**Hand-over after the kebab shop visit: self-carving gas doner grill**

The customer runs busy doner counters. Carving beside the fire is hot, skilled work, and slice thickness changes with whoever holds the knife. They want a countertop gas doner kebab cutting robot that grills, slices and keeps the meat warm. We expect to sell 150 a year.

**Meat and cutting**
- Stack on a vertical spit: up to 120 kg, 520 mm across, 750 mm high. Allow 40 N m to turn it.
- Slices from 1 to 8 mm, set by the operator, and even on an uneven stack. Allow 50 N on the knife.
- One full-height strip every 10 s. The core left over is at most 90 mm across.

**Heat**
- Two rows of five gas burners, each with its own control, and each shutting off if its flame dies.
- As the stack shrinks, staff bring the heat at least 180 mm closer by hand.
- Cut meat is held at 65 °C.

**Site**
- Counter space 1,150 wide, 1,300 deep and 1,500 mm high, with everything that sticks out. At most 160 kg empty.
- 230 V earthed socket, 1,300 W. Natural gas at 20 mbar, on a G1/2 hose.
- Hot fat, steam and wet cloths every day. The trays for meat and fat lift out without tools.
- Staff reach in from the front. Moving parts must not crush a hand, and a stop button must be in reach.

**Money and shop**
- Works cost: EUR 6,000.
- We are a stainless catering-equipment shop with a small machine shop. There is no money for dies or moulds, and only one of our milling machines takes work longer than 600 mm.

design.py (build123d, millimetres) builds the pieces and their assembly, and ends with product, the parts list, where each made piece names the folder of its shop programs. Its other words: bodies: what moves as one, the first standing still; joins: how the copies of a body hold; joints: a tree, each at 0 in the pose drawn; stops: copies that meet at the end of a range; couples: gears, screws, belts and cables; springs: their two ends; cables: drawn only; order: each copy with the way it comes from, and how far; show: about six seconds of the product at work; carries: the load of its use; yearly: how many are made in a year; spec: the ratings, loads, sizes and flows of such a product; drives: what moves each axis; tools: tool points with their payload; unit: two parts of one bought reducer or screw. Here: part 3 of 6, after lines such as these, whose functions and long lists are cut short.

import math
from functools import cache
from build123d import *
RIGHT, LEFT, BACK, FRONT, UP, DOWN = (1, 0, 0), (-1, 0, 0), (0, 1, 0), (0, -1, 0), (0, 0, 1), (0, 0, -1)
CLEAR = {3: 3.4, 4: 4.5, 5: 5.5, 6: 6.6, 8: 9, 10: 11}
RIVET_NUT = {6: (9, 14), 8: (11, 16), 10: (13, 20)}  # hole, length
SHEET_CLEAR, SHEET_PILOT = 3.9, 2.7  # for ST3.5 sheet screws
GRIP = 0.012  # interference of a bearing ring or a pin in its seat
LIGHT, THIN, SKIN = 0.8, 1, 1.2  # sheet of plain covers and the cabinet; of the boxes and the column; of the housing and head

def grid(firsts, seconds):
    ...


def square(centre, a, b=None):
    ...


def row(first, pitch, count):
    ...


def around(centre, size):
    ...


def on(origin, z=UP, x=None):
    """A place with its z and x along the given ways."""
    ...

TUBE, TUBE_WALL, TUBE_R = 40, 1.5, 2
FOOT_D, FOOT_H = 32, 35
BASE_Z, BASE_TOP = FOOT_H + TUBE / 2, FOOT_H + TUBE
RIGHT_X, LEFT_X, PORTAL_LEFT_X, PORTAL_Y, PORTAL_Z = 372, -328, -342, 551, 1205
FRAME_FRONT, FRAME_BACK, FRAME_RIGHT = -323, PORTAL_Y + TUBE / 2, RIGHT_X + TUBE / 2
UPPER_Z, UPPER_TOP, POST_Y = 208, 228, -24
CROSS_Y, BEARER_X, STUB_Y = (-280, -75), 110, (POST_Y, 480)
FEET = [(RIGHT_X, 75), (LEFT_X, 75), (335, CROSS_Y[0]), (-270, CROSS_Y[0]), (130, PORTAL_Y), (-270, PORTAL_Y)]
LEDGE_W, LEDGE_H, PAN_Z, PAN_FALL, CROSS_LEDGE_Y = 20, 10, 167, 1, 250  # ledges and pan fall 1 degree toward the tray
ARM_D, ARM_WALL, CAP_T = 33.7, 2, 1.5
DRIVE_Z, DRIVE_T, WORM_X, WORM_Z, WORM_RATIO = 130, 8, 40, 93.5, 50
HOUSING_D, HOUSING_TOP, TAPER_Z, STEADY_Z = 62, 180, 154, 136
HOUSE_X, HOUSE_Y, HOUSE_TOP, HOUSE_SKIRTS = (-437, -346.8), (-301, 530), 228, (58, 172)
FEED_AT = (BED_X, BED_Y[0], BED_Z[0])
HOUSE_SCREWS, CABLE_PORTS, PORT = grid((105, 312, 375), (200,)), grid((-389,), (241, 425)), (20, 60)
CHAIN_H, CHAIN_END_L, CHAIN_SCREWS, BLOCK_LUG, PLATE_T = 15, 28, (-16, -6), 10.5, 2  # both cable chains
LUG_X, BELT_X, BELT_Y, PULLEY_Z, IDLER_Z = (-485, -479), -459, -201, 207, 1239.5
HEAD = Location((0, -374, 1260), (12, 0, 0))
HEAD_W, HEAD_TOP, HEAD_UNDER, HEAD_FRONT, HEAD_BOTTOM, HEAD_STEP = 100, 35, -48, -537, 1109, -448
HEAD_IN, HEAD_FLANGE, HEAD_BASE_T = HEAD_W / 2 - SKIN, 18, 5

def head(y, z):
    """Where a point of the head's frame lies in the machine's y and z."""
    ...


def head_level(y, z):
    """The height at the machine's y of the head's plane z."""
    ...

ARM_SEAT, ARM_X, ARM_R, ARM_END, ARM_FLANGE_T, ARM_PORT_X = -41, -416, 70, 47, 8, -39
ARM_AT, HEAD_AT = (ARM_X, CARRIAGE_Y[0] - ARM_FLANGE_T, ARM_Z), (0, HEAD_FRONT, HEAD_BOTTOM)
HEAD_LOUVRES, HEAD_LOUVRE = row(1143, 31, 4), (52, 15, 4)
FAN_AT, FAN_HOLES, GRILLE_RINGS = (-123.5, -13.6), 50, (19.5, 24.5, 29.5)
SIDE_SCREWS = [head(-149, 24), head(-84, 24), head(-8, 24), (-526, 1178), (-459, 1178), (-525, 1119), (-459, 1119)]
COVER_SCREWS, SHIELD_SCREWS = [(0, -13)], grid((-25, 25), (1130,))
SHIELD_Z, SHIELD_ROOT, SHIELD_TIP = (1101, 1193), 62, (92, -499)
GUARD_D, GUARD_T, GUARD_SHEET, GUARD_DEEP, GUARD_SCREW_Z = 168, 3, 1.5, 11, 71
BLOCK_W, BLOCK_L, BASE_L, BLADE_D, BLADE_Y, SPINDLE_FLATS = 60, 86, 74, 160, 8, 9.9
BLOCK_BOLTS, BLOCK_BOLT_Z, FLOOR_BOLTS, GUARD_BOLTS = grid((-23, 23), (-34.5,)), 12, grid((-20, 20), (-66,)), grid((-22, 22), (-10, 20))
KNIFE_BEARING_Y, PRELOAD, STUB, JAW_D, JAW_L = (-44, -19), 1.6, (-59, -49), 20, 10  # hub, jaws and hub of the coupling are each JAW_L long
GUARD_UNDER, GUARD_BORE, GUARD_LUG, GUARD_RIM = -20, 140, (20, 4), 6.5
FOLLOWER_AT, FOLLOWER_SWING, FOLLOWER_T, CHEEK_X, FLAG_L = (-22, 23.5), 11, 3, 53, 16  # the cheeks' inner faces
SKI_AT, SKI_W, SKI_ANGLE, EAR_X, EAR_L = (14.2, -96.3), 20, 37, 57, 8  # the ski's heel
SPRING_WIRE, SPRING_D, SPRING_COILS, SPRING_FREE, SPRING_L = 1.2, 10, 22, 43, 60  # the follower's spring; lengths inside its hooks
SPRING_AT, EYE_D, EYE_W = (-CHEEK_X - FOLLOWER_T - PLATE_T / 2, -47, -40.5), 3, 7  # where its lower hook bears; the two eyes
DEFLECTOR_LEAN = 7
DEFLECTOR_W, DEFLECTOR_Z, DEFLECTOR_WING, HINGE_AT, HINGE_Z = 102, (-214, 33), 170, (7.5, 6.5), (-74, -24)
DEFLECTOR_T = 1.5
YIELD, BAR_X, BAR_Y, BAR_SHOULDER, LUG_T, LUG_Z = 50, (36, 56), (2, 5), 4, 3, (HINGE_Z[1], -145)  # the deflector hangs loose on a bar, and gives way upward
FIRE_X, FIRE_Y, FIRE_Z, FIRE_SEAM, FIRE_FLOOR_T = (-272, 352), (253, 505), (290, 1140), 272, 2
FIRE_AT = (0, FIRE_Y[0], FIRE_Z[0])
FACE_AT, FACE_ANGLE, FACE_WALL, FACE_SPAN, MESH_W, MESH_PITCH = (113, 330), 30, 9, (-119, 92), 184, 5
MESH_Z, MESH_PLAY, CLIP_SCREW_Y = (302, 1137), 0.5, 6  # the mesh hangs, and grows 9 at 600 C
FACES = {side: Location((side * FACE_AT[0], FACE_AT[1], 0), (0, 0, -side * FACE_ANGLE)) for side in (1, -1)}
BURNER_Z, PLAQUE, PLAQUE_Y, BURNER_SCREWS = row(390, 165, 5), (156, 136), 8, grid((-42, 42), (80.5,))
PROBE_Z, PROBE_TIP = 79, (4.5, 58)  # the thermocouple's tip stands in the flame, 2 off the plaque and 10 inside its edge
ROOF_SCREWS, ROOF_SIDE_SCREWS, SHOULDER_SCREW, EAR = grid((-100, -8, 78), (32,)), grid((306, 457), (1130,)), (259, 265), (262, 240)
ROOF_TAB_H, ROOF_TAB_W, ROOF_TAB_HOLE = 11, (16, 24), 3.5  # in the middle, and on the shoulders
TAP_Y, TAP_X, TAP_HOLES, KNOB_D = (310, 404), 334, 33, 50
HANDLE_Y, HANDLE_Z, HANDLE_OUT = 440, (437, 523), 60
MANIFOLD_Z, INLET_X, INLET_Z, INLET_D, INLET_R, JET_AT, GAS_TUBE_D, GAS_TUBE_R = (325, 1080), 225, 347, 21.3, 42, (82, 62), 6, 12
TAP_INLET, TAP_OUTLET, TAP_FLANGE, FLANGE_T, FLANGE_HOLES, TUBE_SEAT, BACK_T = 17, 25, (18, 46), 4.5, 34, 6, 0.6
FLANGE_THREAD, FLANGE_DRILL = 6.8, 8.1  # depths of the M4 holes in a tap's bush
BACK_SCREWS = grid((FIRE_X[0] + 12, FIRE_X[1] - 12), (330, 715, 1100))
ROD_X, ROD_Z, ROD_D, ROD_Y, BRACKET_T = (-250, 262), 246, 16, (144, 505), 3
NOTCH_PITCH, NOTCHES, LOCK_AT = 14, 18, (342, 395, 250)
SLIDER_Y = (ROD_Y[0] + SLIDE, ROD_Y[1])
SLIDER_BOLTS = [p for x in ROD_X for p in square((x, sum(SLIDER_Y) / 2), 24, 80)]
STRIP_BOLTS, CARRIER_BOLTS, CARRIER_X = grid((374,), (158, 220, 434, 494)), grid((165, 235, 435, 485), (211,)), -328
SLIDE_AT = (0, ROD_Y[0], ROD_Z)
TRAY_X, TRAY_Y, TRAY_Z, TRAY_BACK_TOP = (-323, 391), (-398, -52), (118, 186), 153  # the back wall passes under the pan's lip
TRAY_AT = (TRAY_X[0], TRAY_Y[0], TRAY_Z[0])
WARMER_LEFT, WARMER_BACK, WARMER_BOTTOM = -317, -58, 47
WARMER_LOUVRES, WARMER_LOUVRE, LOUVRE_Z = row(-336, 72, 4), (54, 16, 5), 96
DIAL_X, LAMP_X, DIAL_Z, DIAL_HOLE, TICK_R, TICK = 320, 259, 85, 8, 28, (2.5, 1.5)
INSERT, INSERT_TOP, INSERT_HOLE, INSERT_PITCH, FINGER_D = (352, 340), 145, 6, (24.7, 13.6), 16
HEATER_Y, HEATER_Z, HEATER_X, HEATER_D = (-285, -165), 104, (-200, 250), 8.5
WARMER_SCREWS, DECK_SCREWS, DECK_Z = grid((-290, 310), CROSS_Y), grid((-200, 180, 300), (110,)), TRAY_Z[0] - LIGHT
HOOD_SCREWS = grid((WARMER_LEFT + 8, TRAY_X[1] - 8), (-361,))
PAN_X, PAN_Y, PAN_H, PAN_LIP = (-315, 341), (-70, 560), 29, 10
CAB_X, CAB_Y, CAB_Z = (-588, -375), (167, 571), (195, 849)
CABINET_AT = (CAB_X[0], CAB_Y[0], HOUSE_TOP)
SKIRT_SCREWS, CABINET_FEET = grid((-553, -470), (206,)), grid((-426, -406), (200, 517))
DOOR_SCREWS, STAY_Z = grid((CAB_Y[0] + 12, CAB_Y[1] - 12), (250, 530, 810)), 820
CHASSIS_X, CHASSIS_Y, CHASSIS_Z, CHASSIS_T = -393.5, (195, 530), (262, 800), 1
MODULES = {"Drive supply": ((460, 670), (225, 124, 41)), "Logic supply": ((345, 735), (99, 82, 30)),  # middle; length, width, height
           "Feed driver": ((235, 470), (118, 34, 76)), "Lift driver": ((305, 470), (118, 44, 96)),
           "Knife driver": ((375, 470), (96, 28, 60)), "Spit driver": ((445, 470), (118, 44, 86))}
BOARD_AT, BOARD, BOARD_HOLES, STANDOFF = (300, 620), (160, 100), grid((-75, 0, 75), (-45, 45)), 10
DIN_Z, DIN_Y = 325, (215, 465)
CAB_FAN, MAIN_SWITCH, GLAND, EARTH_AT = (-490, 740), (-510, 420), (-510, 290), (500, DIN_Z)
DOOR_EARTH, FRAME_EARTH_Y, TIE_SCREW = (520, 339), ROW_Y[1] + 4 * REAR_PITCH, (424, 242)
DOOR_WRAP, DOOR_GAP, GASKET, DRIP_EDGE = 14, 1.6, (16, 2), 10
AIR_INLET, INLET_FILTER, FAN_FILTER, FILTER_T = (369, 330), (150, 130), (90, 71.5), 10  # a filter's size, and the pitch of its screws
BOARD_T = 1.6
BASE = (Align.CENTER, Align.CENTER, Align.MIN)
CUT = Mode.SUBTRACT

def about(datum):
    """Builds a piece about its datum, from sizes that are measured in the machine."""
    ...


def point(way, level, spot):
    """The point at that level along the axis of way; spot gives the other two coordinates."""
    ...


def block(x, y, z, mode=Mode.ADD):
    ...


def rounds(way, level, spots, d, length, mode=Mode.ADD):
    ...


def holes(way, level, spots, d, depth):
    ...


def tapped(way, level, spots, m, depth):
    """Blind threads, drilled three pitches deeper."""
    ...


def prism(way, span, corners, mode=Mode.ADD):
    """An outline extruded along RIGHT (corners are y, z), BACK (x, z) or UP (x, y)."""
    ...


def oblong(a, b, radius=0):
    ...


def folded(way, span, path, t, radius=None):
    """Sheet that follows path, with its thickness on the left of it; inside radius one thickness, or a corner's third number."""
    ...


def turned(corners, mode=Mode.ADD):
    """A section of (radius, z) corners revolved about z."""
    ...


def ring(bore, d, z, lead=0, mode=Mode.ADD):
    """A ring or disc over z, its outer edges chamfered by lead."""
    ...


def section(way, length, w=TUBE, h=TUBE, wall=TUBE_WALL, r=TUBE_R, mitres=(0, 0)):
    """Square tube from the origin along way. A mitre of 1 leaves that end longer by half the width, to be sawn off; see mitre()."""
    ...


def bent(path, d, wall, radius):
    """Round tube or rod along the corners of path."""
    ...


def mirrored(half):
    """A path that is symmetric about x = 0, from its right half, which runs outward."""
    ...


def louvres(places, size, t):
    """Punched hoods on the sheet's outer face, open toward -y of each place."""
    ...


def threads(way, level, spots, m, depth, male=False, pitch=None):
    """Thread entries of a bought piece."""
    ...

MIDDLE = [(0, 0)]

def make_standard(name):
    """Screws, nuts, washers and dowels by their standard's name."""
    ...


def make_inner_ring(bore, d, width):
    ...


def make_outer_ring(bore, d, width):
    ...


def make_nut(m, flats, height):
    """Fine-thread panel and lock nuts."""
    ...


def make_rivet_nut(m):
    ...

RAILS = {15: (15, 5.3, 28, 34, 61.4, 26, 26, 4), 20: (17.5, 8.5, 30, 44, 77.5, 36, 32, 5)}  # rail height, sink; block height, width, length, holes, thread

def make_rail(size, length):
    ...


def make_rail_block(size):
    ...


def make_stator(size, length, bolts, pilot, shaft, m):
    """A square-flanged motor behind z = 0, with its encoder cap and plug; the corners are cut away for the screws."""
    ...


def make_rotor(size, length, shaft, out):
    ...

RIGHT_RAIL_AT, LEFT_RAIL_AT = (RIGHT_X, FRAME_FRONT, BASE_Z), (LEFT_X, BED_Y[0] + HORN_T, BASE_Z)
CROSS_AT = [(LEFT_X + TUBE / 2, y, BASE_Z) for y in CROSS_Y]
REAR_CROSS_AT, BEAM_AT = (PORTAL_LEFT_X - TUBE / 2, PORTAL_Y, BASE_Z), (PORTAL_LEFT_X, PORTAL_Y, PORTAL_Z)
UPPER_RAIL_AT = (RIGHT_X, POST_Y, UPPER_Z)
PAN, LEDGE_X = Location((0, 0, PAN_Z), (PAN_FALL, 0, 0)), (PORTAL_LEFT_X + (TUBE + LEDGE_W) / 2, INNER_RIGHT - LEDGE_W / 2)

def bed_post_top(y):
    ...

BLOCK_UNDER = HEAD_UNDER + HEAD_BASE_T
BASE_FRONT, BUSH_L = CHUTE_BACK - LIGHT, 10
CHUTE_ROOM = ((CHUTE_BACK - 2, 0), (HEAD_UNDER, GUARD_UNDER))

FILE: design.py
@cache
def make_spindle():
    (rear, front), end, seat = KNIFE_BEARING_Y, BLADE_Y + 1.8, (15 + GRIP) / 2
    with BuildPart() as p:
        turned([(0, STUB[0]), (3.5, STUB[0]), (4, STUB[0] + 0.5), (4, STUB[1]), (7, STUB[1]), (seat, STUB[1] + 1), (seat, rear + 9), (9.5, rear + 9), (9.5, front), (seat, front), (seat, BLADE_Y - 1), (7, BLADE_Y),
                (6, BLADE_Y), (6, end), (0, end)])
        for side in (-1, 1):
            block((side * SPINDLE_FLATS / 2, side * 8), around(0, 16), (BLADE_Y, end), CUT)  # flats that drive the blade
        tapped(DOWN, end, MIDDLE, 6, 14)
    return p.part


@cache
def make_bearing_sleeve():
    with BuildPart() as p:
        ring(28, 31.9, (2 - BLOCK_L, KNIFE_BEARING_Y[0] - PRELOAD), 0.3)
    return p.part


@cache
def make_race_spacer():  # between the outer rings
    with BuildPart() as p:
        ring(28, 31.9, (KNIFE_BEARING_Y[0] + 9, KNIFE_BEARING_Y[1]), 0.3)
    return p.part

@cache
def make_guard_plate():
    with BuildPart() as p:
        rounds(BACK, 0, MIDDLE, GUARD_D - 2 * GUARD_SHEET - 0.6, GUARD_T)
        block(around(0, GUARD_D), (0, GUARD_T), (-GUARD_D, GUARD_UNDER), CUT)
        holes(BACK, 0, MIDDLE, 18, GUARD_T)
        holes(BACK, 0, GUARD_BOLTS, CLEAR[4], GUARD_T)
        holes(BACK, 0, [(0, GUARD_SCREW_Z)], CLEAR[5], GUARD_T)
    return p.part


@cache
def make_guard_band():  # its legs end above the cut, and clear a cone of 8 degrees, 520 across
    with BuildPart() as p:
        for r, mode in ((GUARD_D / 2, Mode.ADD), (GUARD_D / 2 - GUARD_SHEET, CUT)):
            prism(BACK, (0, GUARD_DEEP), [(-r, GUARD_UNDER), (r, GUARD_UNDER), (r, r, r), (-r, r, r)], mode)
    return p.part


@cache
def make_guard_face():  # covers the edge on the meat's side
    with BuildPart() as p:
        for r, mode in ((GUARD_D / 2, Mode.ADD), (GUARD_BORE / 2, CUT)):
            prism(BACK, (GUARD_DEEP, GUARD_DEEP + GUARD_SHEET), [(-r, GUARD_UNDER), (r, GUARD_UNDER), (r, r, r), (-r, r, r)], mode)
    return p.part


@cache
def make_guard_lug():  # takes the thumb screw; its rim follows the band and bears on the plate, so that the legs stay off the blade
    (width, t), outer = GUARD_LUG, GUARD_D / 2 - GUARD_SHEET
    y = (GUARD_T, GUARD_T + t)
    with BuildPart() as p:
        for r, mode in ((outer, Mode.ADD), (outer - GUARD_RIM, CUT)):
            prism(BACK, y, [(-r, GUARD_UNDER), (r, GUARD_UNDER), (r, r, r), (-r, r, r)], mode)
        prism(BACK, y, mirrored([(width / 2, GUARD_SCREW_Z - 8, 6), (width / 2, outer - GUARD_RIM / 2)]))
        holes(BACK, GUARD_T, [(0, GUARD_SCREW_Z)], 5, t)
    return p.part


FOLLOWER_AXIS, SKI = HEAD * Pos(0, *FOLLOWER_AT), Location((0, *SKI_AT), (90 - SKI_ANGLE, 0, 0))
FLAG_SCREW, FLAT_Z, FLAT_START = (FOLLOWER_AT[0] + 4, FOLLOWER_AT[1] - FLAG_L), 3, BLOCK_W / 2 - 0.5
EYE_Y, EYE_Z = around(SPRING_AT[1], EYE_W), (SPRING_AT[2] - EYE_D / 2, SPRING_AT[2] + SPRING_L + EYE_D / 2)


def swung(y, z):
    """Where the point of the follower lies at rest that the full swing brings to y, z."""
    p = (Location((0, *FOLLOWER_AT), (FOLLOWER_SWING, 0, 0)) * Pos(0, y - FOLLOWER_AT[0], z - FOLLOWER_AT[1])).position
    return (p.Y, p.Z)


def on_ski(along, up):
    p = (SKI * Pos(0, along, up)).position
    return (p.Y, p.Z)


@cache
def make_follower():  # its ski rests 7.5 before the blade's edge and 15 under it; the edge meets the meat at 4 degrees of swing, and cuts 10 deep at 9
    (y, z), outer, knee = FOLLOWER_AT, CHEEK_X + FOLLOWER_T, 3 * FOLLOWER_T
    heel, toe = (on_ski(along, knee) for along in (0, -SKI_W))
    cheek = [heel, (5, GUARD_UNDER - 12, 10), (0, GUARD_UNDER - 2), (0, GUARD_UNDER + 8), (y + 7, z + 9, 8), (y - 10, z + 9, 8), (y - 7, 0, 20),
             swung(BASE_FRONT, BLOCK_UNDER + 3), swung(BASE_FRONT, HEAD_UNDER - 20), toe]
    with BuildPart() as p:
        with Locations(SKI):
            folded(BACK, (-SKI_W, 0), [(-outer, knee), (-outer, 0), (outer, 0), (outer, knee)], FOLLOWER_T)
        for side in (-1, 1):
            prism(RIGHT, (side * CHEEK_X, side * outer), cheek)
        holes(RIGHT, -outer, [FOLLOWER_AT], 8, 2 * outer)
        holes(RIGHT, -outer, [FLAG_SCREW], 4, FOLLOWER_T)
    return p.part


@cache
def make_follower_shaft():
    end = CHEEK_X + FOLLOWER_T
    with BuildPart() as p:
        ring(0, 7.94, (-end - PLATE_T, end), 0.5)
        block((FLAT_Z, 5), around(0, 8), (FLAT_START, end), CUT)  # the flat that turns the sensor
    return p.part


@cache
def make_shaft_flag():  # holds the shaft in, and turns it with the follower; the spring is hooked in its tail
    x, (y, z), tip = -CHEEK_X - FOLLOWER_T, FOLLOWER_AT, EYE_Z[1] - EYE_W / 2
    tail = [(y - 7, z - 1, 2), (EYE_Y[1], z - 1, 1), (EYE_Y[1], tip, EYE_W / 2), (EYE_Y[0], tip, EYE_W / 2), (EYE_Y[0], z + 7, 6)]
    with BuildPart() as p:
        prism(RIGHT, (x - PLATE_T, x), [*tail, (y + 6, z + 7, 6), (FLAG_SCREW[0] + 8, FLAG_SCREW[1] - 6, 5), (FLAG_SCREW[0] - 6, FLAG_SCREW[1] - 6, 5)])
        holes(LEFT, x, [FOLLOWER_AT], 8, PLATE_T)
        holes(LEFT, x, [FLAG_SCREW], CLEAR[4], PLATE_T)
        holes(LEFT, x, [(SPRING_AT[1], EYE_Z[1])], EYE_D, PLATE_T)
    return p.part


@cache
def make_spring_eye():  # stands on the arm, and takes the spring's lower hook
    x, axis, tip = around(SPRING_AT[0], PLATE_T), HEAD_UNDER - ARM_D / 2, EYE_Z[0] + EYE_W / 2
    with BuildPart() as p:
        prism(RIGHT, x, [(EYE_Y[0], axis), (EYE_Y[1], axis), (EYE_Y[1], tip, EYE_W / 2), (EYE_Y[0], tip, EYE_W / 2)])
        holes(RIGHT, x[0], [(ARM_SEAT, axis)], ARM_D, PLATE_T)
        holes(RIGHT, x[0], [(SPRING_AT[1], EYE_Z[0])], EYE_D, PLATE_T)
    return p.part


@cache
def make_follower_spring():  # an extension spring with a hook at each end, which presses the ski on the meat
    with BuildPart() as p:
        ring(SPRING_D - 2 * SPRING_WIRE, SPRING_D, (0, SPRING_L))
    return p.part


def head_louvres():
    return [on((0, 0, z - HEAD_BOTTOM), FRONT) for z in HEAD_LOUVRES]


def side_pilots(spots):
    holes(RIGHT, -HEAD_IN, spots, SHEET_PILOT, 2 * HEAD_IN)


@cache
def make_head_cover(forms=True):
    x, brow, lip = HEAD_IN, head_level(HEAD_FRONT, HEAD_TOP), HEAD_TOP - HEAD_FLANGE
    with BuildPart() as p:
        with about(HEAD_AT):
            folded(RIGHT, around(0, 2 * x - 4 * SKIN), [head(-0.5, HEAD_TOP), (HEAD_FRONT, brow), (HEAD_FRONT, HEAD_BOTTOM)], SKIN)
            folded(UP, (1130, 1187), [(-x, HEAD_FRONT + HEAD_FLANGE), (-x, HEAD_FRONT), (x, HEAD_FRONT), (x, HEAD_FRONT + HEAD_FLANGE)], SKIN)
            for z in ((HEAD_BOTTOM, 1128), (1189, brow - 4)):
                block((-x, x), (HEAD_FRONT, HEAD_FRONT + SKIN), z)
            with Locations(HEAD):
                folded(BACK, (-155, -0.5), [(x, lip), (x, HEAD_TOP), (-x, HEAD_TOP), (-x, lip)], SKIN)
                holes(DOWN, HEAD_TOP, COVER_SCREWS, CLEAR[4], SKIN)
                holes(RIGHT, -x, [FOLLOWER_AT], 9, 2 * x)
            side_pilots(SIDE_SCREWS[:4])
        if forms:
            louvres(head_louvres(), HEAD_LOUVRE, SKIN)
    return p.part


@cache
def make_head_floor():
    x, y, z, under = HEAD_IN, HEAD_STEP, HEAD_BOTTOM, HEAD_UNDER - SKIN
    with BuildPart() as p, about(HEAD_AT):
        folded(RIGHT, around(0, 2 * x - 4 * SKIN), [(HEAD_FRONT + 1.5, z), (y, z), (y, head_level(y, under)), head(-58.5, under)], SKIN)
        folded(BACK, (HEAD_FRONT + 1.5, y - 4), [(-x, z + HEAD_FLANGE), (-x, z), (x, z), (x, z + HEAD_FLANGE)], SKIN)
        folded(UP, (1130, 1187), [(x, y - HEAD_FLANGE), (x, y), (-x, y), (-x, y - HEAD_FLANGE)], SKIN)
        with Locations(HEAD):
            holes(UP, under, FLOOR_BOLTS, CLEAR[6], SKIN)
        holes(FRONT, y, SHIELD_SCREWS, SHEET_PILOT, SKIN)
        side_pilots(SIDE_SCREWS[4:])
    return p.part


def head_side():
    (back, _), (_, roof), neck, ear = *CHUTE_ROOM, BASE_FRONT - EAR_L - 0.5, BLOCK_UNDER + 0.5
    prism(RIGHT, (0, SKIN), [(HEAD_FRONT, HEAD_BOTTOM, 1), (HEAD_STEP, HEAD_BOTTOM, 2), (HEAD_STEP, head_level(HEAD_STEP, HEAD_UNDER)), head(neck, HEAD_UNDER), head(neck, ear), head(back, ear),
                             (*head(back, roof), 8), head(-0.5, roof), head(-0.5, HEAD_TOP), (HEAD_FRONT, head_level(HEAD_FRONT, HEAD_TOP), 2.4)])
    holes(RIGHT, 0, SIDE_SCREWS, SHEET_CLEAR, SKIN)
    holes(RIGHT, 0, [head(*FOLLOWER_AT)], 9, SKIN)


@cache
def make_head_left_side():
    with BuildPart() as p, about(HEAD_AT):
        head_side()
    return p.part


@cache
def make_head_right_side():
    with BuildPart() as grille:
        for r in GRILLE_RINGS:
            ring(2 * r - 3.4, 2 * r + 3.4, (0, SKIN))
        Box(2, 70, 10, mode=CUT)
        Box(70, 2, 10, mode=CUT)
    with BuildPart() as p, about(HEAD_AT):
        head_side()
        with Locations(HEAD * on((0, *FAN_AT), RIGHT)):
            add(grille.part, mode=CUT)
            holes(UP, 0, square((0, 0), FAN_HOLES), CLEAR[4], SKIN)
    return p.part


@cache
def make_head_shield():
    y, (tip_x, tip_y) = HEAD_STEP, SHIELD_TIP
    with BuildPart() as p, about(HEAD_AT):
        folded(UP, SHIELD_Z, [(-tip_x, tip_y), (-SHIELD_ROOT, y), (SHIELD_ROOT, y), (tip_x, tip_y)], SKIN)
        fillet([e for e in p.edges() if abs(e.center().X) > tip_x - 1 and e.length < 2], 5)
        holes(BACK, y, SHIELD_SCREWS, SHEET_CLEAR, SKIN)
    return p.part


@cache
def make_deflector():  # the rear edge of its wing is upright
    (z0, z1), rear = DEFLECTOR_Z, DEFLECTOR_WING
    foot = rear - (z1 - z0) * math.tan(math.radians(DEFLECTOR_LEAN))
    with BuildPart() as p:
        folded(UP, DEFLECTOR_Z, [(4, 0), (DEFLECTOR_W, 0), (DEFLECTOR_W, rear)], DEFLECTOR_T)
        prism(RIGHT, (0, DEFLECTOR_W), [(rear, z1), (foot, z0), (rear, z0)], CUT)
        fillet([e for e in p.edges() if e.length < 2 and (e.center().X < 4.1 or e.center().Y > foot - 0.1)], 8)
        prism(BACK, (0, DEFLECTOR_T), [(52, z1), (82, z1), (68, z1 + 24, 5)])  # thumb tab
    return p.part


@cache
def make_deflector_bar():  # the upper lug rests on its upper shoulders, and the lower lug stops under its lower ones
    (x0, x1), step, (upper, lower) = BAR_X, BAR_SHOULDER, LUG_Z
    under, top, foot = lower + LUG_T + YIELD, upper + LUG_T + YIELD + 2, lower - 6
    right = [(x1, foot, 3), (x1, under), (x1 + step, under), (x1 + step, upper), (x1, upper), (x1, top, 1)]
    with BuildPart() as p:
        prism(BACK, BAR_Y, right + [(x0 + x1 - c[0], *c[1:]) for c in right[::-1]])
    return p.part


@cache
def make_deflector_lug():
    (x0, x1), rear = BAR_X, BAR_Y[1] + 0.3
    with BuildPart() as p:
        prism(UP, (0, LUG_T), [(x0 - 4.5, DEFLECTOR_T), (x0 - 0.3, DEFLECTOR_T), (x0 - 0.3, rear), (x1 + 0.3, rear), (x1 + 0.3, DEFLECTOR_T), (x1 + 4.5, DEFLECTOR_T), (x1 + 4.5, rear + 4, 3), (x0 - 4.5, rear + 4, 3)])
    return p.part


# ---------------------------------------------------------------- burner box
def face(side, along, behind):
    """A point of the V in plan; along runs outward on either side."""
    p = (FACES[side] * Pos(side * along, behind, 0)).position
    return (p.X, p.Y)


FIRE_ROOF, WALL_TOP = FIRE_Z[1] - THIN, FIRE_Z[1] - 2 * THIN
V_SHOULDER = [(203, 274), (243, FIRE_Y[0])]
FIRE_EDGE = [face(1, -112, -3), face(1, 96, -3), V_SHOULDER[1]]
ROOF_TOP_SCREWS = [face(side, *spot) for side in FACES for spot in ROOF_SCREWS] + mirrored([SHOULDER_SCREW])
TAPS, FOOT_SCREWS = grid(TAP_Y, BURNER_Z), grid((FIRE_X[1] - 12,), (290, 470))
TAP_SCREWS = [(y + d, z) for y, z in TAPS for d in around(0, TAP_HOLES)]
MANIFOLD_AT, MANIFOLD, TAP_BUSH = (TAP_X, sum(TAP_Y) / 2, MANIFOLD_Z[0]), (20, 40, 2), (6, 10)  # the bush's bore and thickness
INLET_AT = (TAP_X - MANIFOLD[0] / 2, MANIFOLD_AT[1], INLET_Z)
INLET_PATH = [(0, 0, 0), (INLET_X - INLET_AT[0], 0, 0), (INLET_X - INLET_AT[0], FIRE_Y[1] + 6 - INLET_AT[1], 0)]
INLET_END = tuple(Vector(INLET_AT) + Vector(INLET_PATH[-1]))


@cache
def make_right_burner_wall():
    seam, (root, tip) = FIRE_SEAM - THIN, (face(1, s, FACE_WALL) for s in FACE_SPAN)
    with BuildPart() as p, about(FIRE_AT):
        folded(UP, (FIRE_Z[0] + 2 * THIN, WALL_TOP - 2 * THIN), [(0, root[1]), root, tip, *V_SHOULDER, (seam, FIRE_Y[0]), (seam, FIRE_Y[0] + 16)], THIN)
        folded(RIGHT, around(SHOULDER_SCREW[0], 14), [(SHOULDER_SCREW[1] + 7, FIRE_ROOF), (FIRE_Y[0], FIRE_ROOF), (FIRE_Y[0], FIRE_ROOF - 10)], THIN)
        holes(DOWN, FIRE_ROOF, [SHOULDER_SCREW], SHEET_PILOT, THIN)
        with Locations(FACES[1]):
            folded(RIGHT, (FACE_SPAN[0] + 8, FACE_SPAN[1] - 6), [(42, WALL_TOP), (FACE_WALL, WALL_TOP), (FACE_WALL, FIRE_Z[0]), (42, FIRE_Z[0])], THIN)
            holes(DOWN, WALL_TOP, ROOF_SCREWS, SHEET_PILOT, THIN)
            for z in BURNER_Z:
                block(around(0, PLAQUE[0] + 4), (FACE_WALL, FACE_WALL + THIN), around(z, PLAQUE[1] + 2), CUT)
                block(around(0, 16), (FACE_WALL, FACE_WALL + THIN), (z, z + PROBE_Z + 4), CUT)  # for the thermocouple
                holes(BACK, FACE_WALL, [(x, z + up) for x, up in BURNER_SCREWS], CLEAR[4], THIN)
    return p.part


@cache
def make_left_burner_wall():
    return mirror(make_right_burner_wall(), Plane.YZ)


@cache
def make_centre_strip():
    with BuildPart() as p, about(FIRE_AT):
        flat = face(1, FACE_SPAN[0], FACE_WALL)[1] - THIN
        folded(UP, (FIRE_Z[0] + 2, WALL_TOP - 2), mirrored([(9, flat), face(1, -98, -1.5), face(1, -86, -1.5)]), THIN)
    return p.part


@cache
def make_tap_panel():
    x, (y0, y1) = FIRE_X[1], FIRE_Y
    with BuildPart() as p, about(FIRE_AT):
        folded(UP, (FIRE_Z[0] + 2 * THIN, WALL_TOP), [(FIRE_SEAM - THIN, y0 + 7), (FIRE_SEAM - THIN, y0), (x, y0), (x, y1 - THIN), (x - 22, y1 - THIN)], THIN)
        folded(BACK, (y0 + 12, y1 - 5), [(x - 20, FIRE_Z[0]), (x, FIRE_Z[0]), (x, FIRE_Z[0] + 10)], THIN)
        holes(UP, FIRE_Z[0], FOOT_SCREWS, SHEET_PILOT, THIN)
        holes(LEFT, x, TAPS, 12, THIN)
        holes(LEFT, x, TAP_SCREWS, CLEAR[4], THIN)
        holes(LEFT, x, grid((HANDLE_Y,), HANDLE_Z), CLEAR[6], THIN)
        holes(LEFT, x, ROOF_SIDE_SCREWS, SHEET_PILOT, THIN)
        holes(FRONT, y1, BACK_SCREWS[3:], SHEET_PILOT, 2 * THIN)
    return p.part


@cache
def make_handle_plate():  # spreads the handle's pull over the panel
    with BuildPart() as p:
        prism(RIGHT, (-3, 0), oblong(around(0, 40), around(0, 110), 6))
        holes(LEFT, 0, grid((0,), around(0, HANDLE_Z[1] - HANDLE_Z[0])), CLEAR[6], 3)
    return p.part


@cache
def make_burner_side():
    x, (y0, y1) = FIRE_X[0], FIRE_Y
    with BuildPart() as p, about(FIRE_AT):
        folded(UP, (FIRE_Z[0], WALL_TOP), [(x + 22, y1 - THIN), (x, y1 - THIN), (x, y0 + 2)], THIN)
        holes(RIGHT, x, ROOF_SIDE_SCREWS, SHEET_PILOT, THIN)
        holes(FRONT, y1, BACK_SCREWS[:3], SHEET_PILOT, 2 * THIN)
    return p.part


@cache
def make_burner_back():
    y = (FIRE_Y[1] - THIN, FIRE_Y[1] - THIN + BACK_T)
    with BuildPart() as p, about(FIRE_AT):
        prism(BACK, y, oblong((FIRE_X[0] + 2, FIRE_X[1] - 2), (FIRE_Z[0], WALL_TOP), 2))
        for x, z in grid((-130, 0, 130), [z + up for z in BURNER_Z for up in row(-40, 20, 5)]):
            prism(BACK, y, oblong(around(x, 100), around(z, 8), 4), CUT)  # air for the burners
        holes(BACK, y[0], BACK_SCREWS, SHEET_CLEAR, THIN)
        holes(BACK, y[0], [(INLET_END[0], INLET_Z)], 32, THIN)
    return p.part


def fire_plan(x0, x1, z):
    """The outline of roof and floor: the V, with an ear for a heat wing at each front corner."""
    ear_x, ear_y = EAR
    half = [*FIRE_EDGE, (ear_x - 12, ear_y - 8, 6), (ear_x + 4, ear_y - 8, 6), (ear_x + 8, FIRE_Y[0])]
    front = mirrored(half)
    prism(UP, z, [(x0, FIRE_Y[0]), *front[1:], (x1, FIRE_Y[0]), (x1, FIRE_Y[1]), (x0, FIRE_Y[1])])
    holes(UP, z[0], grid((4 - ear_x, ear_x - 4), (ear_y + 2,)), 6, z[1] - z[0])


def roof_tab(start, end, width):
    """A tab that is bent up from the middle of the roof's front edge between two points."""
    start, end, top = Vector(start), Vector(end), FIRE_Z[1] + ROOF_TAB_H
    with BuildPart() as tab:
        folded(RIGHT, around(0, width), [(-2 * THIN, top), (-2 * THIN, FIRE_ROOF), (5, FIRE_ROOF)], THIN)
        fillet([e for e in tab.edges() if e.center().Z > top - 0.1 and e.length < 2], 5)
        holes(BACK, -2 * THIN, [(0, top - 5)], ROOF_TAB_HOLE, THIN)
    with Locations(Plane((start + end) / 2, x_dir=end - start, z_dir=UP)):
        add(tab.part)


@cache
def make_burner_roof():
    (x0, x1), top, nose = (FIRE_X[0] - THIN, FIRE_X[1] + THIN), FIRE_Z[1], EAR[1] - 8
    edge = mirrored(FIRE_EDGE)
    with BuildPart() as p, about(FIRE_AT):
        folded(BACK, (FIRE_Y[0] + 3, FIRE_Y[1]), [(x1, top - 17), (x1, top), (x1 - 10, top)], THIN)
        folded(BACK, (nose, FIRE_Y[1]), [(x0 + 16, top), (x0, top), (x0, top - 17)], THIN)
        fillet(p.edges().filter_by(Axis.X).group_by(Axis.Z)[0].sort_by(Axis.Y)[0], 9)
        fire_plan(x0 + 2 * THIN, x1 - 2 * THIN, (FIRE_ROOF, top))
        for k, width in ((0, ROOF_TAB_W[1]), (2, ROOF_TAB_W[0]), (4, ROOF_TAB_W[1])):
            roof_tab(edge[k], edge[k + 1], width)
        holes(DOWN, top, ROOF_TOP_SCREWS, SHEET_CLEAR, THIN)
        holes(RIGHT, x0, ROOF_SIDE_SCREWS, SHEET_CLEAR, x1 - x0)
    return p.part


@cache
def make_burner_floor():
    z = (FIRE_Z[0] - FIRE_FLOOR_T, FIRE_Z[0])
    with BuildPart() as p, about(FIRE_AT):
        fire_plan(*FIRE_X, z)
        holes(UP, z[0], SLIDER_BOLTS, CLEAR[5], FIRE_FLOOR_T)
        holes(UP, z[0], FOOT_SCREWS, SHEET_CLEAR, FIRE_FLOOR_T)
        holes(UP, z[0], [face(side, 0, CLIP_SCREW_Y) for side in FACES], SHEET_PILOT, FIRE_FLOOR_T)
        for x in (-140, 0, 140):
            prism(UP, z, oblong(around(x, 120), (415, 490), 10), CUT)  # air for the burners
    return p.part


@cache
def make_screen_hanger():  # the mesh hangs on it, and the roof's screws clamp it
    back, reach = 2, 7 - ROOF_SCREWS[0][0]
    with BuildPart() as p:
        folded(RIGHT, around(0, MESH_W - 16), [(ROOF_SCREWS[0][1], FIRE_ROOF), (back, FIRE_ROOF), (back, FIRE_ROOF - 14)], THIN)
        prism(UP, (WALL_TOP, FIRE_ROOF), oblong(around(0, 2 * reach), around(ROOF_SCREWS[0][1], 16), 3))
        holes(DOWN, FIRE_ROOF, mirrored(ROOF_SCREWS), SHEET_CLEAR, THIN)
    return p.part


@cache
def make_screen_foot():  # the mesh's lower edge slides between two of these
    with BuildPart() as p:
        prism(BACK, (-THIN, 0), oblong(around(0, MESH_W - 16), (0, 26), 1))
    return p.part


@cache
def make_screen_clip():
    under, front = -FIRE_FLOOR_T - THIN, -2 * THIN - MESH_PLAY
    with BuildPart() as p:
        folded(RIGHT, around(0, 20), [(front, 62), (front, 18), (-10, 18), (-10, under), (12, under)], THIN)
        fillet([e for e in p.edges() if e.center().Z > 61.5 and e.length < 2], 9)
        holes(UP, under, [(0, CLIP_SCREW_Y)], SHEET_CLEAR, THIN)
    return p.part


@cache
def make_manifold():
    w, h, wall = MANIFOLD
    with BuildPart() as p:
        section(UP, MANIFOLD_Z[1] - MANIFOLD_Z[0], w, h, wall, wall)
        holes(BACK, -h / 2, [(0, z - MANIFOLD_Z[0]) for z in BURNER_Z], TAP_BUSH[0], h)
        holes(RIGHT, -w / 2, [(0, INLET_Z - MANIFOLD_Z[0])], 16, wall)
    return p.part


@cache
def make_tap_bush():  # the seat of a tap's flange, welded tight all round
    (bore, t), (w, h), spots = TAP_BUSH, TAP_FLANGE, grid((0,), around(0, FLANGE_HOLES))
    with BuildPart() as p:
        prism(UP, (-t, 0), oblong(around(0, w - 2), around(0, h), 4))
        holes(DOWN, 0, MIDDLE, bore, t)
        holes(DOWN, 0, spots, 4, FLANGE_THREAD)
        holes(DOWN, 0, spots, 3.3, FLANGE_DRILL)  # blind: gas stands behind their floors
    return p.part


@cache
def make_manifold_cap():
    with BuildPart() as p:
        prism(UP, (0, 3), oblong(around(0, MANIFOLD[0]), around(0, MANIFOLD[1]), MANIFOLD[2]))
    return p.part


@cache
def make_inlet_pipe():
    with BuildPart() as p:
        bent(INLET_PATH, INLET_D, 2, INLET_R)
    return p.part


@cache
def make_pipe_stay():  # two carry the gas train, and the hose's pull, into the right slider
    (x0, x1), y, top, r = around(ROD_X[1] - INLET_X, 24), 14, INLET_Z - FIRE_Z[0], INLET_D / 2
    with BuildPart() as p:
        folded(RIGHT, (-r - 6, x1 + 8), [(-8, 0), (y, 0), (y, top - 2)], BRACKET_T)
        prism(BACK, (0, y), [(r + 6, top - 2), (x1 + 8, 14), (x1 + 8, top - 2)], CUT)
        holes(BACK, 0, [(0, top)], INLET_D, y)
        holes(UP, 0, grid((x0, x1), (0,)), CLEAR[5], BRACKET_T)
    return p.part


def gas_path(side):
    """From its seat in a tap's outlet, the origin, to its seat in the jet of the burner on that side."""
    start = Vector(TAP_X, TAP_Y[side < 0] - (TAP_OUTLET - TUBE_SEAT) * side)
    jet = FACES[side] * Pos(*JET_AT)
    corners = [(TAP_X, 259), (302, 259), (jet * Pos(50, 0)).position] if side > 0 else [(TAP_X, 470), (jet * Pos(2 * (470 - jet.position.Y), 0)).position]
    return [(0, 0, 0), *(tuple(Vector(c) - start) for c in (*corners, (jet * Pos(-TUBE_SEAT, 0)).position))]


@cache
def make_short_gas_tube():
    with BuildPart() as p:
        bent(gas_path(1), GAS_TUBE_D, 1, GAS_TUBE_R)
    return p.part


@cache
def make_long_gas_tube():
    with BuildPart() as p:
        bent(gas_path(-1), GAS_TUBE_D, 1, GAS_TUBE_R)
    return p.part


# ---------------------------------------------------------------- burner slide
LOCK = Location(LOCK_AT, (0, 45, 0))
LOCK_RISE, SLIDER_UNDER, BUSH_PITCH = 35, 18, 84


@cache
def make_slider():
    length, top = SLIDER_Y[1] - SLIDER_Y[0], FIRE_Z[0] - FIRE_FLOOR_T - ROD_Z
    with BuildPart() as p:
        block(around(0, 38), around(0, length), (-SLIDER_UNDER, top))
        holes(BACK, -length / 2, MIDDLE, 28, length)
        tapped(DOWN, top, square((0, 0), 24, 80), 5, 13)
        holes(UP, -SLIDER_UNDER, grid((0,), around(0, BUSH_PITCH)), 4, 6)
    return p.part


@cache
def make_slide_rod():
    length = ROD_Y[1] - ROD_Y[0]
    with BuildPart() as p:
        ring(0, ROD_D, (0, length), 0.8)
        tapped(UP, 0, MIDDLE, 6, 15)
        tapped(DOWN, length, MIDDLE, 6, 15)
    return p.part


@cache
def make_notch_strip():
    x, _, z = LOCK_AT
    with BuildPart() as p, about(SLIDE_AT):
        folded(BACK, ROD_Y, [(384, UPPER_TOP + 4), (x + z - UPPER_TOP - 4, UPPER_TOP + 4), (x - 19, z + 19)], 4)
        with Locations(LOCK):
            block((17, 60), (236 - LOCK_AT[1], 416 - LOCK_AT[1]), (-10, 30), CUT)
            for y in row(0, -NOTCH_PITCH, NOTCHES):
                prism(UP, (-5, 1), oblong((-11, 5), around(y, 6.2), 3.1), CUT)
        holes(UP, UPPER_TOP, STRIP_BOLTS, CLEAR[6], 4)
    return p.part


def rod_bracket(x, corners):
    with BuildPart() as p, about((x, 0, ROD_Z)):
        prism(BACK, (0, BRACKET_T), corners)
        holes(BACK, 0, [(x, ROD_Z)], CLEAR[6], BRACKET_T)
    return p.part


@cache
def make_right_bracket():
    x = ROD_X[1]
    return rod_bracket(x, [(x - 14, ROD_Z - 13, 12), (356, UPPER_TOP + 1), (358, UPPER_TOP + 5), (323, 268, 2), (x - 14, ROD_Z + 14, 12)])


@cache
def make_left_bracket():
    x = ROD_X[0]
    return rod_bracket(x, [(x + 14, ROD_Z - 15, 12), (x + 14, ROD_Z + 13, 12), (-302, 263, 2), (CARRIER_X - 3, 237), (CARRIER_X - 3, 225)])


@cache
def make_rod_carrier():
    with BuildPart() as p, about(SLIDE_AT):
        folded(BACK, ROD_Y, [(CARRIER_X, 185), (CARRIER_X, 236), (-301, 260)], 3)
        prism(RIGHT, (CARRIER_X - 3, CARRIER_X), oblong((254, 416), (PAN_Z, 222), 3), CUT)
        holes(LEFT, CARRIER_X, CARRIER_BOLTS, CLEAR[6], 3)
    return p.part


@cache
def make_spacer(bore, d, length):
    with BuildPart() as p:
        ring(bore, d, (0, length), 0.3)
    return p.part


def make_carrier_spacer():
    return make_spacer(CLEAR[6], 24, CARRIER_X - 3 - HOUSE_X[1])


def make_cabinet_spacer():
    return make_spacer(CLEAR[6], 16, PORTAL_LEFT_X - TUBE / 2 - CAB_X[1])


def make_idler_spacer():
    return make_spacer(10.2, 14, BELT_X - 12 - LUG_X[1])


def make_bearing_spacer():
    return make_spacer(10.2, 14, 4)


@cache
def make_lock_plate():
    under, slope = FIRE_Z[0] - FIRE_FLOOR_T, LOCK_AT[0] + LOCK_AT[2] + LOCK_RISE * math.sqrt(2)
    with BuildPart() as p, about(FIRE_AT):
        folded(BACK, FIRE_Y, [(387, slope - 387), (slope - under, under), (326, under)], 3)
        holes(DOWN, under, FOOT_SCREWS, SHEET_CLEAR, 3)
        with Locations(LOCK):
            holes(DOWN, LOCK_RISE, MIDDLE, 12.2, 3)
    return p.part


# ---------------------------------------------------------------- pan and tray
BULB_Y, LIMITER_Y = -255, -210


def pan_rim(y):
    """The height of the level rim over the falling floor."""
    return PAN_H - y * math.tan(math.radians(PAN_FALL))


@cache
def make_drip_pan():
    (x0, x1), (y0, y1) = PAN_X, PAN_Y
    with BuildPart() as p:
        folded(BACK, (y0 + 4 * LIGHT, y1 - LIGHT), [(x0, 2 * PAN_H), (x0, 0), (x1, 0), (x1, 2 * PAN_H)], LIGHT)
        prism(RIGHT, PAN_X, [(y0, pan_rim(y0)), (y1, pan_rim(y1)), (y1, 2 * PAN_H), (y0, 2 * PAN_H)], CUT)
        fillet([e for e in p.edges() if e.length < 1 and e.center().Z > PAN_H and e.center().Y < 0], 6)
        folded(RIGHT, (x0 + 3 * LIGHT, x1 - 3 * LIGHT), [(y0 + LIGHT, -PAN_LIP), (y0 + LIGHT, 0), (y0 + 10, 0)], LIGHT)
        holes(UP, 0, MIDDLE, HOUSING_D + 3, LIGHT)
    return p.part


@cache
def make_pan_back():  # welded tight all along
    (x0, x1), rim = PAN_X, pan_rim(PAN_Y[1])
    with BuildPart() as p:
        prism(BACK, (PAN_Y[1] - LIGHT, PAN_Y[1]), [(x0, rim), (x0, 0, 2 * LIGHT), (x1, 0, 2 * LIGHT), (x1, rim)])
    return p.part


@cache
def make_pan_collar():  # keeps the fat from the bearings
    with BuildPart() as p:
        ring(HOUSING_D + 3, HOUSING_D + 7, (0, 12))
    return p.part


@cache
def make_tray():
    (y0, y1), (floor, rim) = TRAY_Y, TRAY_Z
    with BuildPart() as p, about(TRAY_AT):
        folded(RIGHT, (TRAY_X[0] + LIGHT, TRAY_X[1] - LIGHT), [(y0, rim), (y0, floor), (y1, floor), (y1, TRAY_BACK_TOP)], LIGHT)
    return p.part


@cache
def make_tray_end():  # welded tight all along, and ground flush
    (y0, y1), (floor, rim) = TRAY_Y, TRAY_Z
    with BuildPart() as p, about((0, *TRAY_AT[1:])):
        prism(RIGHT, (0, LIGHT), [(y0, rim), (y0, floor, 2 * LIGHT), (y1, floor, 2 * LIGHT), (y1, rim, 2)])
    return p.part


@cache
def make_tray_insert():
    (w, d), (dx, dy), legs = INSERT, INSERT_PITCH, TRAY_Z[0] + LIGHT - INSERT_TOP
    fingers = grid(around(0, 13 * dx), (0,))
    spots = [(x, j * dy) for j in range(-10, 11) for x in row(-(13 - j % 2) * dx / 2, dx, 14 - j % 2)]
    with BuildPart() as p:
        folded(RIGHT, around(0, w), [(d / 2, legs), (d / 2, 0), (-d / 2, 0), (-d / 2, legs)], THIN)
        holes(DOWN, 0, spots, INSERT_HOLE, THIN)
        holes(DOWN, 0, fingers, FINGER_D, THIN)
    return p.part


def warmer_louvres():
    return [Pos(-Vector(TRAY_AT)) * on((TRAY_X[1], y, LOUVRE_Z), RIGHT) for y in WARMER_LOUVRES]

@cache
def make_warmer_wall(forms=True):
    x0, x1, y0, top = WARMER_LEFT, TRAY_X[1], TRAY_Y[0], DECK_Z
    with BuildPart() as p:
        with about(TRAY_AT):
            folded(UP, (WARMER_BOTTOM + 2 * THIN, top - 2 * THIN), [(x0, WARMER_BACK), (x0, y0), (x1, y0), (x1, WARMER_BACK)], THIN)
            folded(RIGHT, (x0 + 18, x1 - 18), [(y0 + 14, top), (y0, top), (y0, top - 10)], THIN)
            folded(BACK, (y0 + 4, WARMER_BACK), [(x1, top - 10), (x1, top), (x1 - 14, top)], THIN)
            folded(BACK, (y0 + 4, WARMER_BACK), [(x0 + 14, top), (x0, top), (x0, top - 10)], THIN)
            for path in ([(x0, WARMER_BOTTOM + 10), (x0, WARMER_BOTTOM), (x0 + 14, WARMER_BOTTOM)], [(x1 - 14, WARMER_BOTTOM), (x1, WARMER_BOTTOM), (x1, WARMER_BOTTOM + 10)]):
                folded(BACK, (y0 + 18, FRAME_FRONT - 7), path, THIN)
            block((x0 + 4, x1 - 4), (y0, y0 + THIN), (WARMER_BOTTOM - THIN, WARMER_BOTTOM + 10))
            block((x0, x1), (FRAME_FRONT - 1, WARMER_BACK), (WARMER_BOTTOM, BASE_TOP), CUT)
            holes(UP, WARMER_BOTTOM, HOOD_SCREWS, SHEET_PILOT, THIN)
            holes(BACK, y0, [(DIAL_X, DIAL_Z)], DIAL_HOLE, THIN)
            holes(BACK, y0, grid(around(DIAL_X, 28), (DIAL_Z,)), CLEAR[4], THIN)
            holes(BACK, y0, [(LAMP_X, DIAL_Z)], 10.2, THIN)
        if forms:
            louvres(warmer_louvres(), WARMER_LOUVRE, THIN)
            with about(TRAY_AT), Locations(on((DIAL_X, y0, DIAL_Z), BACK)), PolarLocations(TICK_R, 4):
                Box(*TICK, 0.2, align=BASE, mode=CUT)  # the dial's ticks
    return p.part


WARMER_PORT, WARMER_EARTH = (-250, 91), (290, -310)


@cache
def make_warmer_deck():  # shuts the heater and its terminals in, and sheds fat over the back wall
    y = WARMER_BACK + LIGHT
    with BuildPart() as p, about(TRAY_AT):
        folded(RIGHT, (WARMER_LEFT, TRAY_X[1]), [(y, DECK_Z - 13), (y, TRAY_Z[0]), (TRAY_Y[0] + THIN, TRAY_Z[0])], LIGHT)
        holes(BACK, WARMER_BACK, DECK_SCREWS, SHEET_CLEAR, LIGHT)
    return p.part


@cache
def make_warmer_floor():
    step, low = FRAME_FRONT - 2, WARMER_BOTTOM - THIN
    with BuildPart() as p, about(TRAY_AT):
        folded(RIGHT, (WARMER_LEFT + THIN + 0.2, TRAY_X[1] - THIN - 0.2), [(TRAY_Y[0] + 2 * THIN, low), (step, low), (step, BASE_TOP), (WARMER_BACK, BASE_TOP), (WARMER_BACK, DECK_Z - 2 * THIN)], THIN)
        holes(UP, BASE_TOP, WARMER_SCREWS, SHEET_CLEAR, THIN)
        holes(UP, low, HOOD_SCREWS, SHEET_CLEAR, THIN)
        holes(FRONT, WARMER_BACK, DECK_SCREWS, SHEET_PILOT, THIN)
        holes(FRONT, WARMER_BACK, [WARMER_PORT], 16.2, THIN)
    return p.part


@cache
def make_heater_bracket():
    floor = BASE_TOP + THIN
    with BuildPart() as p, about((0, 0, floor)):
        folded(BACK, (HEATER_Y[0] - 18, HEATER_Y[1] + 18), [(0, HEATER_Z + 11), (0, floor), (20, floor)], THIN)
        holes(RIGHT, 0, grid(HEATER_Y, (HEATER_Z,)), 12.2, THIN)
        holes(RIGHT, 0, [(BULB_Y, HEATER_Z)], 10, THIN)
        holes(RIGHT, 0, grid(around(LIMITER_Y, 24), (HEATER_Z,)), SHEET_PILOT, THIN)
    return p.part


@cache
def make_heater_rest():
    floor = BASE_TOP + THIN
    with BuildPart() as p, about((0, 0, floor)):
        folded(BACK, (HEATER_Y[0] - 18, HEATER_Y[1] + 18), [(0, HEATER_Z + 4), (0, floor), (20, floor)], THIN)
        for y in HEATER_Y:
            prism(RIGHT, (0, THIN), oblong(around(y, HEATER_D + 1), (HEATER_Z - HEATER_D / 2, HEATER_Z + 20), 4), CUT)
    return p.part


# ---------------------------------------------------------------- cabinet
DOOR_IN = CAB_X[0] + LIGHT
CAB_LEFT = DOOR_IN + DOOR_GAP
MODULE_SCREWS = [(y, z + d) for (y, z), size in MODULES.values() for d in around(0, size[0] + 13)]
DIN_SCREWS, BOARD_SCREWS = grid((DIN_Y[0] + 8, DIN_Y[1] - 8), (DIN_Z,)), [(BOARD_AT[0] + a, BOARD_AT[1] + b) for a, b in BOARD_HOLES]


@cache
def make_cabinet_shell():
    x1, (y0, y1) = CAB_X[1], CAB_Y
    with BuildPart() as p, about(CABINET_AT):
        folded(UP, (CAB_Z[0], CAB_Z[1] - LIGHT), [(CAB_LEFT, y0 + 22), (CAB_LEFT, y0), (x1, y0), (x1, y1), (CAB_LEFT, y1), (CAB_LEFT, y1 - 22)], LIGHT)
        block((HOUSE_X[0] - 1, x1), CAB_Y, (CAB_Z[0], HOUSE_TOP), CUT)
        holes(BACK, y0, SKIRT_SCREWS, SHEET_CLEAR, y1 - y0)
        holes(RIGHT, CAB_LEFT, DOOR_SCREWS, SHEET_PILOT, LIGHT)
        holes(LEFT, x1, [(PORTAL_Y, STAY_Z)], CLEAR[6], LIGHT)
        holes(LEFT, x1, [TIE_SCREW], SHEET_CLEAR, LIGHT)
        holes(FRONT, y1, [CAB_FAN], 76, LIGHT)
        holes(FRONT, y1, square(CAB_FAN, FAN_FILTER[1]), CLEAR[4], LIGHT)
        holes(FRONT, y1, [MAIN_SWITCH], 8, LIGHT)
        holes(FRONT, y1, grid(around(MAIN_SWITCH[0], 28), MAIN_SWITCH[1:]), CLEAR[4], LIGHT)
        holes(FRONT, y1, [GLAND], 16.2, LIGHT)
    return p.part


@cache
def make_cabinet_roof():
    x, top = CAB_X[0] - LIGHT - 0.2, CAB_Z[1]
    with BuildPart() as p, about(CABINET_AT):
        folded(BACK, CAB_Y, [(CAB_X[1], top), (x, top), (x, top - DRIP_EDGE)], LIGHT)  # its edge sheds water over the door
    return p.part


@cache
def make_cabinet_floor():
    (y0, y1), top = (CAB_Y[0] + LIGHT, CAB_Y[1] - LIGHT), HOUSE_TOP + THIN
    with BuildPart() as p, about(CABINET_AT):
        prism(UP, (HOUSE_TOP, top), oblong((CAB_LEFT + LIGHT, CAB_X[1] - LIGHT), (y0 + 2 * THIN, y1 - 2 * THIN), 1))
        folded(RIGHT, (CAB_LEFT + 8, HOUSE_X[0] - 8), [(y1, CAB_Z[0] + 2), (y1, top), (y0, top), (y0, CAB_Z[0] + 2)], THIN)
        holes(BACK, y0, SKIRT_SCREWS, SHEET_PILOT, y1 - y0)
        holes(DOWN, top, CABINET_FEET, SHEET_CLEAR, THIN)
        for port in CABLE_PORTS:
            prism(UP, (HOUSE_TOP, top), oblong(*map(around, port, PORT), 5), CUT)
    return p.part


@cache
def make_cabinet_door():
    x, (y0, y1), under = CAB_X[0], around(sum(CAB_Y) / 2, CAB_Y[1] - CAB_Y[0] + 2 * LIGHT + 0.4), CAB_Z[0] - 2.5
    with BuildPart() as p, about(CABINET_AT):
        folded(UP, (CAB_Z[0], CAB_Z[1] - 2.5), [(x + DOOR_WRAP, y1), (x, y1), (x, y0), (x + DOOR_WRAP, y0)], LIGHT)
        folded(BACK, (y0 + 3, y1 - 3), [(x, CAB_Z[0] + 10), (x, under), (x + DOOR_WRAP, under)], LIGHT)
        holes(RIGHT, x, DOOR_SCREWS, SHEET_CLEAR, LIGHT)
        prism(RIGHT, (x, DOOR_IN), oblong(*(around(c, INLET_FILTER[1] - 12) for c in AIR_INLET), 4), CUT)
        holes(RIGHT, x, square(AIR_INLET, INLET_FILTER[1]), SHEET_PILOT, LIGHT)
    return p.part


@cache
def make_door_gasket():  # squeezed 20%
    with BuildPart() as p:
        prism(RIGHT, (0, GASKET[1]), oblong(around(0, GASKET[0]), (CAB_Z[0], CAB_Z[1] - 3)))
        holes(RIGHT, 0, [(0, z) for _, z in DOOR_SCREWS[:3]], 4.5, GASKET[1])
    return p.part


@cache
def make_chassis_plate():
    wall, x, (y0, y1) = CAB_X[1] - LIGHT, CHASSIS_X + CHASSIS_T, CHASSIS_Y
    with BuildPart() as p, about(CABINET_AT):
        folded(UP, CHASSIS_Z, [(wall, y0 - 18), (wall, y0), (x, y0), (x, y1), (wall, y1), (wall, y1 + 18)], CHASSIS_T)
        holes(RIGHT, CHASSIS_X, MODULE_SCREWS + DIN_SCREWS, SHEET_PILOT, CHASSIS_T)
        holes(RIGHT, CHASSIS_X, BOARD_SCREWS, 4.2, CHASSIS_T)
    return p.part


@cache
def make_controller_board():
    with BuildPart() as p:
        prism(UP, (0, BOARD_T), oblong(around(0, BOARD[0]), around(0, BOARD[1])))
        holes(UP, 0, BOARD_HOLES, 3.2, BOARD_T)
    return p.part


# ---------------------------------------------------------------- parts list
STEEL, ALU, MILD, STRONG, WIRE = "stainless steel 304", "aluminium 6061-T6", "mild steel S235", "structural steel S355", "stainless spring steel 301"
FINISH = {STEEL: "stainless steel", WIRE: "stainless steel", ALU: "aluminium", MILD: "grey paint", STRONG: "grey paint", "rubber NBR": "black rubber", "copper": "copper", "FR4": "green plastic"}
PIECES, SHAPE, AT, BODIES, JOINS = {}, {}, {}, {"frame": []}, []


def place(name, body, *places):
    """Adds copies of a piece to a body, and gives their names."""
    first = len(AT.setdefault(name, []))
    AT[name] += [at if isinstance(at, Location) else Pos(at) for at in places]
    names = [f"{name}-{k + 1}" for k in range(first, len(AT[name]))]
    BODIES.setdefault(body, []).extend(names)
    return names


def made(name, material, body, *places):
    folder = name.lower().replace(" ", "_")
    PIECES[name], SHAPE[name] = {"folder": folder, "material": material, "finish": FINISH[material]}, (globals()["make_" + folder],)
    return place(name, body, *places)


def bought(name, what, shape, finish, body, *places, **data):
    PIECES[name], SHAPE[name] = {"bought": what, "finish": finish, "material": finish, **data}, shape
    return place(name, body, *places)


def standard(name, what, body, *places):
    PIECES[name], SHAPE[name] = {"bought": what, "finish": "stainless steel"}, (make_standard, what)
    return place(name, body, *places)


def screws(name, what, body, way, level, spots, frame=Location()):
    """Screws whose heads bear at that level, and whose shanks point along way."""
    return standard(name, what, body, *[frame * on(point(way, level, spot), tuple(-v for v in way)) for spot in spots])


def rivet_nuts(name, m, way, level, spots):
    return bought(name, f"blind rivet nut M{m}, reduced head, stainless", (make_rivet_nut, m), "stainless steel", "frame",
                  *[on(point(way, level, spot), tuple(-v for v in way)) for spot in spots], threads=threads(DOWN, 0, MIDDLE, m, RIVET_NUT[m][1]))


def fine_nut(name, m, pitch, flats, height, body, *places):
    return bought(name, f"thin nut M{m} x {pitch}", (make_nut, m, flats, height), "stainless steel", body, *places, threads=threads(UP, 0, MIDDLE, m, height, pitch=pitch))


def bearing(name, what, size, outer_body, inner_body, *places):
    bought(f"{name} outer ring", what, (make_outer_ring, *size), "ground steel", outer_body, *places, material="bearing steel")
    bought(f"{name} inner ring", what, (make_inner_ring, *size), "ground steel", inner_body, *places, material="bearing steel")


def motor(name, what, size, length, bolts, pilot, shaft, out, m, grams, body, turning, at):
    bought(f"{name} stator", what, (make_stator, size, length, bolts, pilot, shaft, m), "black paint", body, at, material="steel", grams=0.75 * grams)
    bought(f"{name} rotor", what, (make_rotor, size, length, shaft, out), "bright steel", turning, at, material="steel", grams=0.25 * grams)


def guide(name, size, length, grams, fixed, moving, rails, blocks):
    what, (*_, height, _, _, along, across, m) = f"profile rail and carriage {size}, standard, {length} long", RAILS[size]
    bought(f"{name} rail", what, (make_rail, size, length), "ground steel", fixed, *rails, material="bearing steel", grams=grams[0])
    bought(f"{name} block", what, (make_rail_block, size), "ground steel", moving, *blocks, material="bearing steel", grams=grams[1],
           threads=threads(DOWN, height, square((0, 0), along, across), m, m + 1))


def each(*names):
    """The copies of these pieces; a copy's own name stands for itself."""
    return [copy for name in names for copy in ([f"{name}-{k + 1}" for k in range(len(AT[name]))] if name in AT else [name])]


def join(kind, host, *names):
    """Joins every copy named to one host, or copy by copy to as many hosts."""
    hosts = each(host)
    for name in names:
        guests = each(name)
        JOINS.extend([guest, hosts[k * len(hosts) // len(guests)], kind] for k, guest in enumerate(guests))


def copies(name):
    make, *sizes = SHAPE[name]
    return [at * make(*sizes) for at in AT[name]]


# Screws in the head, on the spindle, the spit shaft, the pulley and the two carriages are set with food-grade thread locker; gas threads with gas sealant.
ST95, ST13 = "TAPPING 3.5x9.5", "TAPPING 3.5x13"

# Frame; TIG welds
made("Right rail", STEEL, "frame", RIGHT_RAIL_AT)
made("Left rail", STEEL, "frame", LEFT_RAIL_AT)
made("Front cross tube", STEEL, "frame", CROSS_AT[0])
made("Middle cross tube", STEEL, "frame", CROSS_AT[1])
made("Rear cross tube", STEEL, "frame", REAR_CROSS_AT)
made("Bearer", STEEL, "frame", *[(x, CROSS_Y[1] + TUBE / 2, BASE_Z) for x in (-BEARER_X, BEARER_X)])
made("Drive post", STEEL, "frame", *[(x, 0, BASE_TOP) for x in (-BEARER_X, BEARER_X)])
made("Front bed post", STEEL, "frame", (LEFT_X, STUB_Y[0], BASE_TOP))
made("Rear bed post", STEEL, "frame", (LEFT_X, STUB_Y[1], BASE_TOP))
made("Front post", STEEL, "frame", (RIGHT_X, POST_Y, BASE_TOP))
made("Upper rail", STEEL, "frame", UPPER_RAIL_AT)
made("Right post", STEEL, "frame", (RIGHT_X, PORTAL_Y, BASE_TOP))
made("Left post", STEEL, "frame", (PORTAL_LEFT_X, PORTAL_Y, BASE_TOP))
made("Portal beam", STEEL, "frame", BEAM_AT)
made("Pan ledge", STEEL, "frame", *[PAN * Pos(x, POST_Y - TUBE / 2, -LEDGE_H / 2) for x in LEDGE_X])
made("Cross ledge", STEEL, "frame", PAN * Pos(LEDGE_X[0] + LEDGE_W / 2, CROSS_LEDGE_Y, -LEDGE_H / 2))
made("Tube cap", STEEL, "frame", on(RIGHT_RAIL_AT, BACK), on((RIGHT_X, FRAME_BACK, BASE_Z), FRONT), on(REAR_CROSS_AT, RIGHT))
END_CAPS, POST_CAPS = each("Tube cap"), place("Tube cap", "frame", *[Location((LEFT_X, y, bed_post_top(y)), (PAN_FALL, 0, 0)) for y in STUB_Y])
made("Bed horn", STEEL, "frame", FEED_AT)
made("Drive plate", STEEL, "frame", (0, 0, DRIVE_Z))
rivet_nuts("Foot nut", 10, UP, FOOT_H, FEET)
